**Kick-off: bare frame for a 125 mm camera quadcopter**

Hobby shops and small drone builders want a bare frame for light camera quadcopters on 2.5 inch propellers. They fit their own motors, boards, camera and battery, so common parts must drop in without filing. We plan 3,000 frames a year. It is a middle-priced product: cost matters, but pilots compare mass first.

**It must take**
- four 1103 to 1105 motors on a 125 mm diagonal, each with four M2 screws on a 9 mm circle and a shaft clip needing a 5 mm clear hole
- 65 mm propellers, with 1 mm clear of any fixed part
- boards on a 16 mm square with 3 mm damper holes, or one board on a 26 mm square with M2 holes, turned 45 degrees to the nose; at least 18 mm of clear height
- a 14 mm wide camera on M2 side screws, set by hand from level to 40 degrees up
- a 45 g battery, strapped on
- two 2.4 GHz receiver antenna wires, up to 1.3 mm thick, with the last 31 mm held straight and the tips at least 25 mm apart

**Targets**
- Frame mass: 16 g at most.
- Height: 35 mm at most, antennas included. Nothing may reach outside the square swept by the propellers.
- Loads: 1.2 N of thrust per motor; the battery in a 6 g pull-up.
- Crash: an arm should survive 40 N at the motor, about a 40 g knock on a 100 g aircraft.
- Boards must be reachable in the field with one small key, and the camera must stay in place meanwhile.

We are a small model-aircraft parts maker with routing, milling, turning, sheet metal, printing and moulding, and the usual outside suppliers for castings, extrusions, fasteners and cut sheet. Our dust extraction suits wood, plastics and metal.

---

**What the propellers leave me**

The 125 mm diagonal puts the motors at 44.2 mm each way from the centre, 88.4 mm apart. A 65 mm propeller reaches 32.5 mm from its motor, so whatever stands as high as the propellers must fit between four discs. The tightest place is the nose, where a 14 mm camera has to tilt between the supports of the upper deck.

Three loads matter. Each motor lifts 1.2 N at the end of its arm. The battery pulls 0.045 × 9.81 × 6 = 2.65 N. A crash puts 40 N on one motor, over thirty times its thrust, and that load judges the arm.

**One plate with arms, or arms bolted on**

Separate arms can be replaced after a crash. With two screws each they add 8 × 0.18 = 1.4 g, and a second plate to clamp them, 36 mm square, 1.5 mm thick and half open, adds about as much again. That takes a 15.4 g frame to about 18.4 g, over the limit. So body and arms are one flat plate, 2 mm thick, in a true X. A broken arm costs the owner a plate.

The arms are 5.5 mm wide. The full-width part starts 37.6 mm from the motor's axis. With the 0.4 mm chamfers taken off, the section modulus is 3.4 mm³, so thrust gives 1.2 × 37.6 / 3.4 = 13 MPa. Each arm runs with a 10 mm blend into a 13.5 mm motor pad. The pad's flanks are scalloped between the screw holes, where the motor needs no support.

**The plate's material, and what it costs me**

Frames of this class are usually carbon laminate, for good reason. At 600 MPa this arm holds 600 × 3.4 / 37.6 = 54 N. So the flat pieces are carbon, and the bottom plate's fibres run along the arms. Our extraction isn't meant for carbon dust, so they come in ready cut. That costs more, and it leaves the supplier to cut the camera supports' slots to the measured thickness of each sheet. Aluminium we can cut, but the flat pieces would weigh 18 g instead of 11 g, and the frame would end near 23 g.

Phenolic laminate we could rout here. It doesn't conduct under bare boards and doesn't shade the antennas. It is also weak. At about 140 MPa an arm would break near 13 N, and at about 7 GPa it would bend 0.9 mm under full thrust, eight times as far as carbon. With arms that soft, the flight controller's gyro might also see too much vibration. Reaching 40 N in phenolic would take a plate about 3.5 mm thick and a frame of about 19 g, which breaks the mass limit.

Carbon does conduct, so a strip of polyimide tape must come in the box (it isn't listed yet), to be laid on the bottom plate under bare boards. It can also shade the antennas, so the receiver's range has to be tested on a finished frame.

**Three posts and a camera between them**

The upper deck stands on three bought aluminium standoffs, 4 mm across and 20 mm long, threaded M2 right through. The front pair stands 18.2 mm apart, which leaves 14.2 mm between them for the camera. Outside, each clears a propeller by 1.2 mm. A 5 mm post with the same inner gap would leave only 0.2 mm. At the back one post on the centre line is enough, and saves a post and two screws, 0.86 g, against a pair.

Each post takes an M2 × 5 button head screw at each end, engaging 3 mm below and 3.5 mm above. The motors shake the frame, so every screw gets removable threadlocker.

The camera could hang from brackets on the posts, but there is only 0.1 mm between camera and post on each side. Instead two 1 mm cheeks stand just behind the posts, 14.1 mm apart, with an M2 pivot hole at mid height. The pivot screws spring them in against the camera, and that friction holds the tilt. Each cheek has a tab in each plate. The lower slot is 0.02 mm shorter than the tab, to keep the cheek upright when the deck is off; the upper slot is 0.02 mm longer, so the deck lifts away. The shoulders are 20.04 mm apart against 20 mm posts, so the post screws clamp the cheeks; the order must keep the posts under 20.04 mm.

**The bay and the deck**

The damper holes of the 16 mm square sit at the ends of the 6 mm ribs between the centre and side windows. The 26 mm square, turned, puts two holes near the body's sides, so a round lobe on each side carries them. The windows take out mass where no screw lands.

The deck is 1.5 mm thick. If the whole battery load sat at mid-span of 75 mm, the narrowest net section there, 12.2 mm wide, would see about 11 MPa. Notches in the edges stop the straps creeping. The front edge is a shallow V set back between two ears, so the camera can look up past it.

**Antennas that miss the propellers**

The antennas leave from behind the rear post. Upright, even a 31 mm tube with its cap would stand about 39 mm high from that foot, over the limit. Flat and straight back, it would end just outside the swept square. I lean the tubes 50 degrees back and splay them 18 degrees outward. They are 36 mm long, 3 mm outside and 2 mm inside, and pass about 3 mm from the propellers.

Rigid tubes on a rigid bracket would snap off, so the mount is soft TPU. It grips the rear post, and a shoe reaches down both flanks of the plate's tapered tail so that it can't turn. Each tube pushes 10 mm into a closed socket with a small wire hole in its floor. Soft caps close the tips.

**Making them**

The supplier drills and routes the three flat pieces from carbon sheet, with no tooling to pay off. The bottom plate needs two set-ups because it is chamfered on both faces. The slots have T-shaped ends, so that a round cutter still leaves a flat face for the tab.

The mount and caps are injection moulded, the mount in TPU and the caps in TPE; thousands a year carry simple two-plate moulds. The mount's sockets slant in two directions, so a hand-loaded core pin forms each one. That is slower than slides but keeps the mould simple, and the mount's draft is drawn: 1.5 degrees on the walls, 3 on the sockets, 0.5 in the bores. The caps are drawn straight, since soft TPE can be stripped off its core. The tubes are extruded HDPE, cut to length and chamfered.

**Assembly and service**

Screw the posts to the bottom plate from below. Push the mount down the rear post, then the cheeks into their slots. Lay on the deck, drive three screws, then push in the tubes and the caps. To reach the boards, the owner takes out the same three upper screws with one 1.3 mm key, holding each post by its knurl so that it doesn't turn off its lower screw. Motor wires run along the arms under tape.

**Check against the brief**

- Motor diagonal and motor, board and camera patterns: met, at 9, 16 and 26 mm, with a 5 mm motor bore and 14.1 mm for the camera. Clear height is 20 mm against 18 mm.
- Propeller clearance of 1 mm: met at rest, where the front posts have 1.2 mm and the deck's ears 1.1 mm in plan. At full thrust it isn't shown: the arm bends 0.9 / 8 = 0.11 mm and its end leans inward by 1.5 × 0.11 / 37.6 = 0.0044 rad, which at a propeller some 12 mm up takes about 0.05 mm. Play in the 2.1 mm holes can take 0.1 mm more, and the body's flex has to be worked out; if under 1 mm is left, the posts must be slimmer. Phenolic arms would take 0.4 mm and miss.
- Tilt to 40 degrees: the lens axis clears the deck's front edge, since 10 mm above the pivot it is 11.9 mm ahead and the edge 3.0 mm; the swing of each camera's body is to be tested.
- Antennas: met. With 31 mm of wire in each 36 mm tube, the tips are 28 mm apart; the caps end about 4 mm inside the swept square. The range beside carbon plates is to be tested.
- Height: met, 30.7 mm at the caps against 35 mm.
- Mass: met at 15.4 g, to be confirmed on the scale. The flat pieces weigh 6.73 × 1.6 = 10.8 g and all the rest 4.6 g. That is only 0.6 g under the limit, and the tape under the boards takes about 0.1 g of it. Sheet 5% too thick would take the rest, so the order must limit it.
- Thrust and battery load: met for strength, at 17 MPa by the damper holes, before their notch effect, and 11 MPa in the deck, against 600 MPa.
- Crash load of 40 N: not shown yet. The carbon arm holds 54 N, but the strips beside a damper hole could see 40 × 51.2 / 3.66 = 560 MPa, before the hole's notch. If a sample breaks there, the windows must shrink.
- Access with one key: met. The camera staying in place meanwhile: to be tested, since the cheeks stand by a fit of only 0.02 mm; if they tip, the tabs need a catch.
- Cost: not costed; suppliers' quotes are needed before release.

The crash load decides what the frame is made of, and the 54 N rests on the laminate's strength along the arms. So a sample bottom plate, held at its posts, must hold 40 N at the motor before release. The weak spot is the soft antenna mount: a hard blow can still bend a tube into a propeller. That stays open: the mount must be stiffened until a knocked tube misses.

design.py (build123d, millimetres) builds the pieces and their assembly, and ends with product, the parts list, where each made piece names the folder of its shop programs. Its other words: bodies: what moves as one, the first standing still; joins: how the copies of a body hold; joints: a tree, each at 0 in the pose drawn; order: each copy with the way it comes from, and how far; carries: the load of its use; yearly: how many are made in a year; spec: the ratings, loads, sizes and flows of such a product; tools: tool points with their payload.

FILE: design.py
"""Frame of a 125 mm"toothpick" camera quadcopter for 2.5 inch propellers. The nose points to -y."""

import math

from build123d import *


# Standard faces
WHEELBASE = 125.0
MOTOR_CIRCLE = 9.0  # four M2 screws of an 1103 to 1105 motor
MOTOR_BORE = 5.0  # clears the motor's shaft and clip
STACK_SQUARE = 16.0  # 16 x 16 board stack
DAMPER_HOLE = 3.0  # silicone dampers of the stack
BOARD_SQUARE = 26.0  # 26 x 26 single board, turned 45 degrees
CAMERA_GAP = 14.1  # 14 mm nano camera; its pivot screws spring the cheeks in against it and clamp the tilt
M2, M2_PITCH, M2_CORE, M2_CLEAR = 2.0, 0.4, 1.6, 2.1
MOTOR_XY = WHEELBASE / 2 / math.sqrt(2)

# Loads in flight, estimated for this class
THRUST = 1.2  # N, each motor
BATTERY_KG, PULL_UP = 0.045, 6.0  # a three-cell pack, and the g of a hard pull-up

# Posts and screws, both stock parts
POST_D, POST_L = 4.0, 20.0
POST_X, POST_Y = 9.1, 37.5  # a 14 mm camera tilts between the front posts
POSTS = [(-POST_X, -POST_Y), (POST_X, -POST_Y), (0, POST_Y)]
POST_CHAMFER = 0.2
KNURL_STARTS, KNURL_LEAD, KNURL_V = 18, 32.0, 120.0  # diamond knurl: grooves of each hand, their lead, their angle along the post
KNURL_DEPTHS = {1: 0.15, -1: 0.14}  # right and left hand
POST_SINK = 2.2  # countersink at each mouth of the M2 thread, which runs right through
SCREW_L = 5.0
HEAD_D, HEAD_H, HEAD_RIM, HEAD_FLAT = 3.8, 1.1, 0.25, 1.8
HEX_AF = 1.3
HEX_DEPTH = 0.8

# Bottom plate
BOTTOM_T, EDGE_CHAMFER = 2.0, 0.4
ARM_ANGLE, ARM_W = 45.0, 5.5  # the carbon's fibres run along the arms
ARM_STUB = 35.0  # where the arm's sketch takes over from the body's
PAD_D, PAD_BLEND = 13.5, 10.0
SCALLOP_R, PAD_WAIST, PAD_CORNER = 4.5, 10.2, 1.0
BODY_HALF, SIDE_ROOT_R = 18.1, 5.0
LOBE_HALF, LOBE_APEX, LOBE_R, LOBE_ROOT_R = 4.6, 21.4, 5.0, 2.0
NOSE_HALF, NOSE_Y, NOSE_ROOT_R, EAR_R = 11.1, -40.0, 2.5, 2.0
NOTCH_X, NOTCH_Y, NOTCH_R = 6.3, -37.2, 1.0
HOOK_X, HOOK_R = 4.4, 0.7
TAIL_ANGLE, TAIL_FLANK = 17.0, 2.4  # each flank's slope, and its distance from the rear post
TAIL_APEX = TAIL_FLANK / math.sin(math.radians(TAIL_ANGLE))  # where the flanks meet, behind the post
TAIL_R, TAIL_ROOT_R = 1.0, 2.0  # the tail's point keys the antenna mount
BAY_WINDOW, BAY_WINDOW_Y, BAY_WINDOW_R = (10.0, 14.4), 9.2, 2.0
SIDE_WINDOW, SIDE_WINDOW_X = (5.5, 12.8), 13.75
NOSE_WINDOW, NOSE_WINDOW_X, NOSE_WINDOW_Y = (4.0, 13.8), 3.5, -28.6
TAIL_WINDOW = [(-2.4, 23.3), (2.4, 23.3), (0, 32.2)]  # centres of its corners
WINDOW_R = 1.0

# T-bone slots for the cheeks' tabs
CHEEK_T, TAB_L = 1.0, 5.0
SLOT_X, SLOT_Y = (CAMERA_GAP + CHEEK_T) / 2, -31.7
SLOT_W = CHEEK_T + 0.02  # cut to the measured sheet
BOTTOM_SLOT_L = TAB_L - 0.02  # a push fit, which keeps the cheek upright while the frame is open
TOP_SLOT_L = TAB_L + 0.02  # a slip fit, so that the top plate lays on and lifts off
SLOT_LEAD_IN = 0.4  # chamfer at each slot's mouth, on the bay's side
BONE_L = 2.0
BONE_W = 1.0

# Top plate
TOP_T = 1.5
TOP_HALF, NECK_HALF = 10.9, 9.9
FRONT_STRAP_HALF, REAR_STRAP_HALF = 8.0, 9.5
TOP_TAIL_ANGLE, TOP_TAIL_R = 12.5, 2.2
TOP_CORNER_R = 2.0
TOP_EDGE = [  # corners of one side, from the nose back: x, y, radius
    (0, -34.6, 3.0), (5.8, -36.0, 1.0), (6.7, NOSE_Y, 1.0), (NOSE_HALF, NOSE_Y, EAR_R),  # brow and ear
    (NOSE_HALF, -36.0, EAR_R), (NECK_HALF, -34.0, TOP_CORNER_R), (NECK_HALF, -27.2, TOP_CORNER_R),
    (FRONT_STRAP_HALF, -24.8, TOP_CORNER_R), (FRONT_STRAP_HALF, -16.2, TOP_CORNER_R),  # front strap notch
    (TOP_HALF, -13.2, TOP_CORNER_R), (TOP_HALF, -7.6, TOP_CORNER_R),
    (REAR_STRAP_HALF, -5.6, TOP_CORNER_R), (REAR_STRAP_HALF, 6.6, TOP_CORNER_R),  # rear strap notch
    (TOP_HALF, 8.6, TOP_CORNER_R), (TOP_HALF, 15.0, TOP_CORNER_R),
    (8.6, 17.0, TOP_CORNER_R), (7.7, 21.4, TOP_CORNER_R), (5.2, 24.2, TOP_CORNER_R),  # shoulder
    (0, POST_Y + TOP_TAIL_R / math.sin(math.radians(TOP_TAIL_ANGLE)), TOP_TAIL_R),  # tail
]
VENT = [(-0.7, 2.5), (0.7, 1.1), (0.7, -2.5), (-0.7, -1.1)]  # slanted window: centres of its corners
VENT_X, VENT_LAST_X, VENT_Y, VENT_PITCH = 3.75, 4.2, -26.0, 12.0
VENTS = [(x, VENT_Y + k * VENT_PITCH) for k, x in enumerate((VENT_X, VENT_X, VENT_LAST_X))]
REAR_VENT = [(4.6, 17.1), (6.5, 11.3), (4.6, 13.1)]  # centres of its corners
RHOMB, RHOMB_Y = [(0, 1.15), (0.4, 0), (0, -1.15), (-0.4, 0)], -19.0
SPINE_HOLE, SPINE_HOLES = 3.3, [(0, -6.3), (0, 7.4)]
KEYHOLE_D, KEYHOLE_Y, KEYHOLE_W, KEYHOLE_END = 5.2, 22.7, 2.0, 33.8

# Camera cheek: tabs in both plates and a pivot hole at mid height
CHEEK_H = POST_L + 0.04  # over the shoulders: the post screws clamp the cheek between the plates
CHEEK_FRONT, CHEEK_BACK = 3.9, 5.1  # from the tabs' middle; a shoulder lies on each side of a tab
CHEEK_MIDDLE = (CHEEK_BACK - CHEEK_FRONT) / 2
CHEEK_CORNER, TAB_CORNER = 0.2, 0.3
CHEEK_RELIEF = 1.0  # drilled at each root of a tab, so that the shoulder seats
CHEEK_RELIEFS = [(x * TAB_L / 2, y * CHEEK_H / 2) for x, y in ((-1, -1), (1, -1), (1, 1), (-1, 1))]
CHEEK_HOLE, CHEEK_HOLE_PITCH = 3.3, 11.0
CHEEK_HOLES = [(CHEEK_MIDDLE, y * CHEEK_HOLE_PITCH / 2) for y in (-1, 1)]

# Antennas
ANTENNA_SPLAY = 18.0  # outward
ANTENNA_LEAN = 50.0  # back from upright; the tubes pass 3 mm from a 65 mm propeller
ANTENNA_FOOT = (4.4, 7.5, 4.0)  # the tube's lower end, from the foot of the rear post
TUBE_D, TUBE_L = 3.0, 36.0
CAP_D, CAP_L, CAP_RIM = 4.3, 12.0, 0.3
TUBE_BORE, TUBE_CHAMFER, CAP_END = 2.0, 0.3, 1.2
CAP_GRIP, LEAD_IN = 0.3, 0.3  # the cap's bore is this much under the tube; chamfer at the mouth of each soft bore

# Antenna mount: a sleeve on the rear post, two closed sockets braced to it, and a shoe over the tail's point
SLEEVE_D, SHOE_HALF = 6.8, 3.6
SLEEVE_H, DRAFT, BORE_DRAFT = 12.5, 1.5, 0.5
MOUNT_GRIP = 0.2  # each bore is this much under its post or tube at the mouth, and tighter further in
SOCKET_D, SOCKET_DEPTH = 5.6, 10.0
SOCKET_DRAFT = 3.0  # on its flanks and front, where the mould shuts steel on steel
SOCKET_FRONT, WIRE_HOLE = 1.8, 1.6  # the upright face ahead of the tube's foot, where the antenna wire enters
BRACE_H, BRACE_T, BRACE_NECK = 11.0, 2.2, 4.2
BRACE_INBOARD = 1.1  # from a tube's axis to its brace, which leaves the wire's way free
WEB_T, WEB_L, POCKET_R = 2.0, 10.5, 1.0  # the floor between the sockets, up the slope from the tubes' feet; the pocket over it
SHOE_FRONT, SHOE_BACK, SHOE_HEEL = 0.5, 6.8, 2.4  # from the post; half its width at the back
SHOE_H, SHOE_DROP, SHOE_R = 1.2, 1.7, 0.4  # above and below the bay's floor
SHOE_GRIP = 0.05  # on each flank of the tail

# Heights: the frame stands on its lower screw heads
Z_BOTTOM = HEAD_H
Z_BAY = Z_BOTTOM + BOTTOM_T
Z_TOP = Z_BAY + POST_L

SIDES = (-1, 1)
UPWARD = (Align.CENTER, Align.CENTER, Align.MIN)


def symmetric(corners):
    """A face from the corners (x, y, radius) of its +x side; the first and the last lie on the centre line."""
    ring = corners + [(-x, y, r) for x, y, r in corners[-2:0:-1]]
    with BuildSketch(mode=Mode.PRIVATE) as outline:
        Polygon(*[(x, y) for x, y, _ in ring], align=None)
        for x, y, r in ring:
            if r:
                fillet(outline.vertices().sort_by_distance((x, y, 0))[0], r)
    return outline.sketch


def window(centres):
    """A window with round corners about these centres."""
    with BuildSketch(mode=Mode.PRIVATE) as opening:
        Polygon(*centres, align=None)
        offset(amount=WINDOW_R)
    return opening.sketch


def cheek_slots(length):
    with BuildSketch(mode=Mode.PRIVATE) as slots:
        with Locations([(side * SLOT_X, SLOT_Y) for side in SIDES]):
            Rectangle(SLOT_W, length - BONE_W)
            with GridLocations(0, length - BONE_W, 1, 2):
                SlotOverall(BONE_L, BONE_W)
    return slots.sketch


def slot_mouths(face):
    """A 90 degree groove with round ends along each slot, sunk into this face."""
    reach, run = SLOT_W / 2 + SLOT_LEAD_IN, TAB_L - SLOT_W
    with BuildPart(mode=Mode.PRIVATE) as grooves:
        with BuildSketch(face):
            with Locations([(side * SLOT_X, SLOT_Y * face.y_dir.Y) for side in SIDES]):
                SlotCenterToCenter(run, 2 * reach, rotation=90)
        extrude(amount=-2 * SLOT_LEAD_IN, taper=45)
    return grooves.part


def arm():
    """One arm along +x, with its scalloped motor pad."""
    motor = WHEELBASE / 2
    with BuildSketch(mode=Mode.PRIVATE) as outline:
        with Locations((motor, 0)):
            Rectangle(motor - ARM_STUB, ARM_W, align=(Align.MAX, Align.CENTER))
            Circle(PAD_D / 2)
        fillet(outline.vertices().filter_by_position(Axis.X, ARM_STUB + 1, motor), PAD_BLEND)
        with Locations([(motor, side * (PAD_WAIST / 2 + SCALLOP_R)) for side in SIDES]):
            Circle(SCALLOP_R, mode=Mode.SUBTRACT)
        fillet(outline.vertices().filter_by_position(Axis.X, motor - SCALLOP_R * 0.8, motor + SCALLOP_R * 0.8), PAD_CORNER)
    return outline.sketch


def bottom_outline():
    edge = ARM_W / math.sqrt(2)  # an arm's edges lie this far from its diagonal, along x or y
    stub = ARM_STUB / math.sqrt(2)
    outer, inner = stub + edge / 2, stub - edge / 2
    taper = math.tan(math.radians(TAIL_ANGLE))
    tail_apex = POST_Y + TAIL_APEX
    tail_root = (tail_apex - edge) * taper / (1 + taper)
    body = symmetric([
        (0, NOTCH_Y, 0), (NOTCH_X, NOTCH_Y, NOTCH_R), (HOOK_X, NOSE_Y, HOOK_R), (NOSE_HALF, NOSE_Y, EAR_R),
        (NOSE_HALF, -NOSE_HALF - edge, NOSE_ROOT_R), (inner, -outer, 0), (outer, -inner, 0),
        (BODY_HALF, edge - BODY_HALF, SIDE_ROOT_R), (BODY_HALF, -LOBE_HALF, LOBE_ROOT_R), (LOBE_APEX, 0, LOBE_R),
        (BODY_HALF, LOBE_HALF, LOBE_ROOT_R), (BODY_HALF, BODY_HALF - edge, SIDE_ROOT_R),
        (outer, inner, 0), (inner, outer, 0), (tail_root, tail_root + edge, TAIL_ROOT_R), (0, tail_apex, TAIL_R),
    ])
    one_arm = arm()
    with BuildSketch(mode=Mode.PRIVATE) as outline:
        add(body)
        with PolarLocations(0, 4, ARM_ANGLE):
            add(one_arm)
    return outline.sketch


def bottom_windows():
    tail = window(TAIL_WINDOW)
    with BuildSketch(mode=Mode.PRIVATE) as windows:
        with GridLocations(0, 2 * BAY_WINDOW_Y, 1, 2):
            RectangleRounded(*BAY_WINDOW, BAY_WINDOW_R)
        with GridLocations(2 * SIDE_WINDOW_X, 0, 2, 1):
            RectangleRounded(*SIDE_WINDOW, WINDOW_R)
        with Locations([(side * NOSE_WINDOW_X, NOSE_WINDOW_Y) for side in SIDES]):
            RectangleRounded(*NOSE_WINDOW, WINDOW_R)
        add(tail)
    return windows.sketch


def top_windows():
    vents = [window([(side * (x + u), y + v) for u, v in VENT[::-side]]) for x, y in VENTS for side in SIDES]
    vents += [window([(side * x, y) for x, y in REAR_VENT[::-side]]) for side in SIDES]
    vents += [window([(x, RHOMB_Y + y) for x, y in RHOMB[::-1]])]
    with BuildSketch(mode=Mode.PRIVATE) as windows:
        add(vents)
        with Locations((0, KEYHOLE_Y)):
            Circle(KEYHOLE_D / 2)
        with Locations((0, (KEYHOLE_Y + KEYHOLE_END) / 2)):
            SlotOverall(KEYHOLE_END - KEYHOLE_Y, KEYHOLE_W, rotation=90)
    return windows.sketch


def cheek_outline():
    """x runs back from the tabs' middle, y up from the camera's pivot. The tabs end flush with the top plate."""
    with BuildSketch(mode=Mode.PRIVATE) as outline:
        RectangleRounded(TAB_L, POST_L + 2 * TOP_T, TAB_CORNER)
        with Locations((CHEEK_MIDDLE, 0)):
            RectangleRounded(CHEEK_FRONT + CHEEK_BACK, CHEEK_H, CHEEK_CORNER)
    return outline.sketch


def antenna(side):
    """The lower end of a tube, with z along it and x level, seen from the foot of the rear post."""
    splay, lean = math.radians(ANTENNA_SPLAY), math.radians(ANTENNA_LEAN)
    x, y, z = ANTENNA_FOOT
    along = Vector(side * math.sin(splay), math.cos(splay) * math.sin(lean), math.cos(splay) * math.cos(lean))
    return Plane((side * x, y, z), x_dir=Vector(0, 0, 1).cross(along), z_dir=along)


def mount_underside():
    """The flat slope under both sockets, with z into the mount."""
    lean = math.radians(ANTENNA_LEAN)
    return Plane((0, *ANTENNA_FOOT[1:]), x_dir=(1, 0, 0), z_dir=(0, -math.cos(lean), math.sin(lean))).offset(-SOCKET_D / 2)


def grip_bore(mouth, held, depth):
    """A tapered bore with a lead-in, that runs from this plane along its z and squeezes the diameter held."""
    radius = (held - MOUNT_GRIP) / 2
    end = radius - (depth - LEAD_IN) * math.tan(math.radians(BORE_DRAFT))
    with BuildPart(mode=Mode.PRIVATE) as bore:
        with BuildSketch(Plane(mouth.origin, x_dir=mouth.x_dir, z_dir=-mouth.y_dir)):
            Polygon((0, 0), (radius + LEAD_IN, 0), (radius, LEAD_IN), (end, depth), (0, depth), align=None)
        revolve(axis=Axis(mouth.origin, mouth.z_dir))
    return bore.part


def socket_room(side):
    """The room for a tube, which stops on its floor, and for the antenna wire that enters through that floor."""
    axis = antenna(side)
    with BuildPart(mode=Mode.PRIVATE) as room:
        add(grip_bore(-axis.offset(SOCKET_DEPTH), TUBE_D, SOCKET_DEPTH))
        with BuildSketch(axis):
            Circle(WIRE_HOLE / 2)
        extrude(amount=-2 * SOCKET_FRONT, taper=BORE_DRAFT)
        split(bisect_by=socket_front(side))
    return room.part


def socket_front(side):
    """The face ahead of a tube's foot: upright but for its draft, with z into the socket."""
    axis = antenna(side)
    level = Vector(axis.z_dir.X, axis.z_dir.Y).normalized()
    return Plane(axis.origin - level * SOCKET_FRONT, z_dir=level - Vector(0, 0, math.tan(math.radians(SOCKET_DRAFT))))


def socket_section():
    """The outline of the +x socket at its mouth: round on top, with drafted flanks that run down past the mount's underside."""
    axis, radius = antenna(1), SOCKET_D / 2
    flare = SOCKET_D * math.tan(math.radians(SOCKET_DRAFT)) / axis.y_dir.Z
    with BuildSketch(axis.offset(SOCKET_DEPTH), mode=Mode.PRIVATE) as outline:
        with BuildLine():
            flank = Line((radius + flare, -SOCKET_D), (radius, 0))
            Polyline((radius + flare, -SOCKET_D), (-radius - flare, -SOCKET_D), (-radius, 0))
            TangentArc((radius, 0), (-radius, 0), tangent=flank % 1)
        make_face()
    return outline.sketch


def drafted(outline, height, angle=DRAFT):
    """A block from z = 0 to this height, which narrows by the angle on the way."""
    with BuildPart(mode=Mode.PRIVATE) as block:
        extrude(outline, height, dir=(0, 0, 1))
        draft(block.faces().filter_by(Plane.XY, reverse=True), Plane.XY if height > 0 else -Plane.XY, angle)
    return block.part


def brace():
    """The block that ties both sockets to the sleeve and to each other, cored out from above."""
    foot, along = antenna(1).origin, antenna(1).z_dir
    spread, back = along.X / along.Y, foot.Y + 2 * SOCKET_DEPTH
    outer, inner = (foot.X - foot.Y * spread - inboard * math.hypot(1, spread)  # each wall's x, abreast of the post
                    for inboard in (BRACE_INBOARD, BRACE_INBOARD + BRACE_T))
    neck = BRACE_NECK / 2
    outline = symmetric([(0, 0, 0), (neck, 0, 0), (neck, (neck - outer) / spread, 0), (outer + back * spread, back, 0), (0, back, 0)])
    opening = symmetric([(0, -inner / spread, POCKET_R), (inner + back * spread, back, 0), (0, back, 0)])
    with BuildPart(mode=Mode.PRIVATE) as block:
        add(drafted(outline, BRACE_H))
        with BuildPart(mode=Mode.SUBTRACT):
            add(drafted(opening, BRACE_H, -DRAFT))
            split(bisect_by=mount_underside().offset(WEB_T))
        split(bisect_by=Plane(foot, z_dir=(0, along.Y, along.Z)).offset(WEB_L), keep=Keep.BOTTOM)
    return block.part


def shoe():
    """The mount's foot. It reaches down both flanks of the tail, so that the mount can't turn on its post."""
    outline = symmetric([(0, SHOE_FRONT, 0), (SHOE_HALF, SHOE_FRONT, SHOE_R), (SHOE_HEEL, SHOE_BACK, SHOE_R), (0, SHOE_BACK, 0)])
    slope = math.radians(TAIL_ANGLE)
    apex, front = TAIL_APEX - SHOE_GRIP / math.sin(slope), -SLEEVE_D / 2
    tail = symmetric([(0, front, 0), ((apex - front) * math.tan(slope), front, 0), (0, apex, TAIL_R - SHOE_GRIP)])
    with BuildPart(mode=Mode.PRIVATE) as foot:
        add(drafted(outline, SHOE_H))
        add(drafted(outline, -SHOE_DROP))
        add(drafted(tail, -SHOE_DROP, -DRAFT), mode=Mode.SUBTRACT)
    return foot.part


def make_bottom_plate():
    outline, windows = bottom_outline(), bottom_windows()
    slots, mouths = cheek_slots(BOTTOM_SLOT_L), slot_mouths(Plane.XY.offset(BOTTOM_T))
    with BuildPart() as plate:
        extrude(outline, BOTTOM_T, dir=(0, 0, 1))
        chamfer(plate.faces().filter_by(Plane.XY).edges(), EDGE_CHAMFER)
        extrude(windows, BOTTOM_T, both=True, mode=Mode.SUBTRACT)
        extrude(slots, BOTTOM_T, both=True, mode=Mode.SUBTRACT)
        add(mouths, mode=Mode.SUBTRACT)
        with PolarLocations(WHEELBASE / 2, 4, ARM_ANGLE, rotate=False):
            Hole(MOTOR_BORE / 2)
            with PolarLocations(MOTOR_CIRCLE / 2, 4):
                Hole(M2_CLEAR / 2)
        with GridLocations(STACK_SQUARE, STACK_SQUARE, 2, 2):
            Hole(DAMPER_HOLE / 2)
        with PolarLocations(BOARD_SQUARE / math.sqrt(2), 4):
            Hole(M2_CLEAR / 2)
        with Locations(POSTS):
            Hole(M2_CLEAR / 2)
    return plate.part


def make_top_plate():
    outline, windows = symmetric(TOP_EDGE), top_windows()
    slots, mouths = cheek_slots(TOP_SLOT_L), slot_mouths(-Plane.XY)
    with BuildPart() as plate:
        extrude(outline, TOP_T, dir=(0, 0, 1))
        extrude(windows, TOP_T, both=True, mode=Mode.SUBTRACT)
        extrude(slots, TOP_T, both=True, mode=Mode.SUBTRACT)
        add(mouths, mode=Mode.SUBTRACT)
        with Locations(SPINE_HOLES):
            Hole(SPINE_HOLE / 2)
        with Locations(POSTS):
            Hole(M2_CLEAR / 2)
    return plate.part


def make_camera_cheek():
    outline = cheek_outline()
    with BuildPart() as cheek:
        extrude(outline, CHEEK_T, dir=(0, 0, 1))
        Hole(M2_CLEAR / 2)  # the camera's M2 pivot screw
        with Locations(CHEEK_HOLES):
            Hole(CHEEK_HOLE / 2)
        with Locations(CHEEK_RELIEFS):
            Hole(CHEEK_RELIEF / 2)
    return cheek.part


def make_post():
    with BuildPart() as post:
        Cylinder(POST_D / 2, POST_L, align=UPWARD)
        chamfer(post.edges().filter_by(GeomType.CIRCLE), POST_CHAMFER)
        for hand, depth in KNURL_DEPTHS.items():
            flank = math.tan(math.radians(KNURL_V / 2)) * math.pi * POST_D / KNURL_LEAD
            with BuildSketch(mode=Mode.PRIVATE) as vee:
                with Locations((POST_D / 2, 0)):
                    Polygon((-depth, 0), (depth, -2 * depth * flank), (depth, 2 * depth * flank), align=None)
            groove = Solid.extrude_linear_with_rotation(vee.face(), (0, 0, 0), (0, 0, POST_L), hand * 360 * POST_L / KNURL_LEAD)
            with PolarLocations(0, KNURL_STARTS, 90 / KNURL_STARTS):
                add(groove, mode=Mode.SUBTRACT)
        with Locations(Plane.XY.offset(POST_L), -Plane.XY):
            CounterSinkHole(M2 / 2, POST_SINK / 2, POST_L, counter_sink_angle=90)
    return post.part


def make_screw():
    with BuildPart() as screw:
        with BuildSketch(Plane.XZ):
            with BuildLine():
                Polyline((HEAD_FLAT / 2, HEAD_H), (0, HEAD_H), (0, -SCREW_L), (M2_CORE / 2, -SCREW_L),
                         (M2 / 2, (M2 - M2_CORE) / 2 - SCREW_L), (M2 / 2, 0), (HEAD_D / 2, 0), (HEAD_D / 2, HEAD_RIM))
                RadiusArc((HEAD_FLAT / 2, HEAD_H), (HEAD_D / 2, HEAD_RIM), HEAD_D / 2)
            make_face()
        revolve(axis=Axis.Z)
        with BuildSketch(Plane.XY.offset(HEAD_H)):
            RegularPolygon(HEX_AF / 2, 6, major_radius=False)
        extrude(amount=-HEX_DEPTH, mode=Mode.SUBTRACT)
    return screw.part


def make_antenna_mount():
    section, block, foot = socket_section(), brace(), shoe()
    bores = [grip_bore(Plane.XY, POST_D, SLEEVE_H), *[socket_room(side) for side in SIDES]]
    with BuildPart() as mount:
        extrude(section, -2 * SOCKET_DEPTH, dir=antenna(1).z_dir)
        split(bisect_by=socket_front(1))
        mirror(about=Plane.YZ)
        add(block)
        for face in (Plane.XY, mount_underside(), *[-antenna(side).offset(SOCKET_DEPTH) for side in SIDES]):
            split(bisect_by=face)
        with BuildSketch():
            Circle(SLEEVE_D / 2)
        extrude(amount=SLEEVE_H, taper=DRAFT)
        add(foot)
        add(bores, mode=Mode.SUBTRACT)
    return mount.part


def make_antenna_tube():
    with BuildPart() as tube:
        with BuildSketch():
            Circle(TUBE_D / 2)
            Circle(TUBE_BORE / 2, mode=Mode.SUBTRACT)
        extrude(amount=TUBE_L)
        chamfer(tube.edges().filter_by(GeomType.CIRCLE).group_by(SortBy.RADIUS)[-1], TUBE_CHAMFER)  # leads into socket and cap
    return tube.part


def make_tube_cap():
    bore, shoulder = (TUBE_D - CAP_GRIP) / 2, CAP_L - CAP_D / 2
    with BuildPart() as cap:
        with BuildSketch(Plane.XZ) as section:
            with BuildLine():
                Polyline((0, CAP_L), (0, CAP_L - CAP_END), (bore, CAP_L - CAP_END), (bore, LEAD_IN), (bore + LEAD_IN, 0), (CAP_D / 2, 0), (CAP_D / 2, shoulder))
                RadiusArc((0, CAP_L), (CAP_D / 2, shoulder), CAP_D / 2)
            make_face()
            fillet(section.vertices().sort_by_distance((CAP_D / 2, 0, 0))[0], CAP_RIM)
        revolve(axis=Axis.Z)
    return cap.part


if __name__ == "__main__":
    post, screw, cheek = make_post(), make_screw(), make_camera_cheek()
    tube, cap = make_antenna_tube(), make_tube_cap()
    rear_post = Location((0, POST_Y, Z_BAY))
    assembly = Compound(children=[
        Location((0, 0, Z_BOTTOM)) * make_bottom_plate(),  # Bottom plate-1
        Location((0, 0, Z_TOP)) * make_top_plate(),  # Top plate-1
        *[Location((x, y, Z_BAY)) * post for x, y in POSTS],  # Post
        *[Location((x, y, Z_BOTTOM), (180, 0, 0)) * screw for x, y in POSTS],  # Screw
        *[Location((x, y, Z_TOP + TOP_T)) * screw for x, y in POSTS],  # Screw
        *[Location(Plane.YZ.offset(side * SLOT_X - CHEEK_T / 2)) * Location((SLOT_Y, Z_BAY + POST_L / 2)) * cheek for side in SIDES],  # Camera cheek
        rear_post * make_antenna_mount(),  # Antenna mount-1
        *[rear_post * Location(antenna(side)) * tube for side in SIDES],  # Antenna tube
        *[rear_post * Location(antenna(side).offset(TUBE_L + CAP_END - CAP_L)) * cap for side in SIDES],  # Tube cap
    ])

product = {
    "name": "125 mm carbon quadcopter frame",
    "yearly": 3000,
    "pieces": {
        "Bottom plate": {"folder": "bottom_plate", "material": "carbon fibre laminate", "finish": "#38383d plastic"},
        "Top plate": {"folder": "top_plate", "material": "carbon fibre laminate", "finish": "#38383d plastic"},
        "Camera cheek": {"folder": "camera_cheek", "material": "carbon fibre laminate", "finish": "#38383d plastic"},
        "Post": {"bought": "knurled round standoff M2 x 20, 4 across, threaded through", "material": "aluminium 6061-T6",
                 "finish": "#a08468 anodised aluminium", "grams": 0.5,
                 "threads": [{"male": False, "d": M2, "pitch": M2_PITCH, "from": [0, 0, 0], "to": [0, 0, POST_L]}]},
        "Antenna mount": {"folder": "antenna_mount", "material": "TPU", "finish": "#d8140f plastic"},
        "Antenna tube": {"folder": "antenna_tube", "material": "HDPE", "finish": "black plastic"},
        "Tube cap": {"folder": "tube_cap", "material": "TPE", "finish": "#d8140f plastic"},
        "Screw": {"bought": "button head socket screw M2 x 5", "material": "steel", "finish": "nickel", "grams": 0.18,
                  "threads": [{"male": True, "d": M2, "pitch": M2_PITCH, "from": [0, 0, 0], "to": [0, 0, -SCREW_L]}]},
    },
    "bodies": {"frame": []},
    "joins": [
        *[[f"Camera cheek-{k}", "Bottom plate-1", "press"] for k in (1, 2)],
        ["Antenna mount-1", "Post-3", "press"],
        *[[f"Antenna tube-{k}", "Antenna mount-1", "press"] for k in (1, 2)],
        *[[f"Tube cap-{k}", f"Antenna tube-{k}", "press"] for k in (1, 2)],
    ],
    "joints": [],  # the frame is sold bare: the buyer brings motors, boards, camera and battery
    "order": [
        {"put": ["Bottom plate-1"]},
        {"put": ["Post-1", "Post-2", "Post-3"], "from": [0, 0, 1], "travel": 10},
        {"put": ["Screw-1", "Screw-2", "Screw-3"], "from": [0, 0, -1], "travel": 10},
        {"put": ["Antenna mount-1"], "from": [0, 0, 1], "travel": 25},
        {"put": ["Camera cheek-1", "Camera cheek-2"], "from": [0, 0, 1], "travel": 25},
        {"put": ["Top plate-1"], "from": [0, 0, 1], "travel": 10},
        {"put": ["Screw-4", "Screw-5", "Screw-6"], "from": [0, 0, 1], "travel": 10},
        *[{"put": [f"{piece}-{k}"], "from": list(antenna(side).z_dir), "travel": 15}
          for piece in ("Antenna tube", "Tube cap") for k, side in enumerate(SIDES, 1)],
    ],
    # The top plate is the carrier: the battery is strapped on it
    "tools": [{"on": "Top plate-1", "at": [0, 0, Z_TOP + TOP_T], "payload_kg": BATTERY_KG}],
    "carries": [{"on": ["Top plate-1"], "newtons": BATTERY_KG * 9.81 * PULL_UP}],
    "spec": {
        "grams": 15.4,
        "mates": [["Bottom plate-1", f"holes {STACK_SQUARE:g}"], ["Bottom plate-1", f"holes {BOARD_SQUARE:g}"], ["Bottom plate-1", f"PCD {MOTOR_CIRCLE:g}"]],
        "loads": [{"on": "Bottom plate-1", "newtons": THRUST, "way": [0, 0, 1], "at": [x * MOTOR_XY, y * MOTOR_XY, Z_BAY]} for x in SIDES for y in SIDES],
    },
}
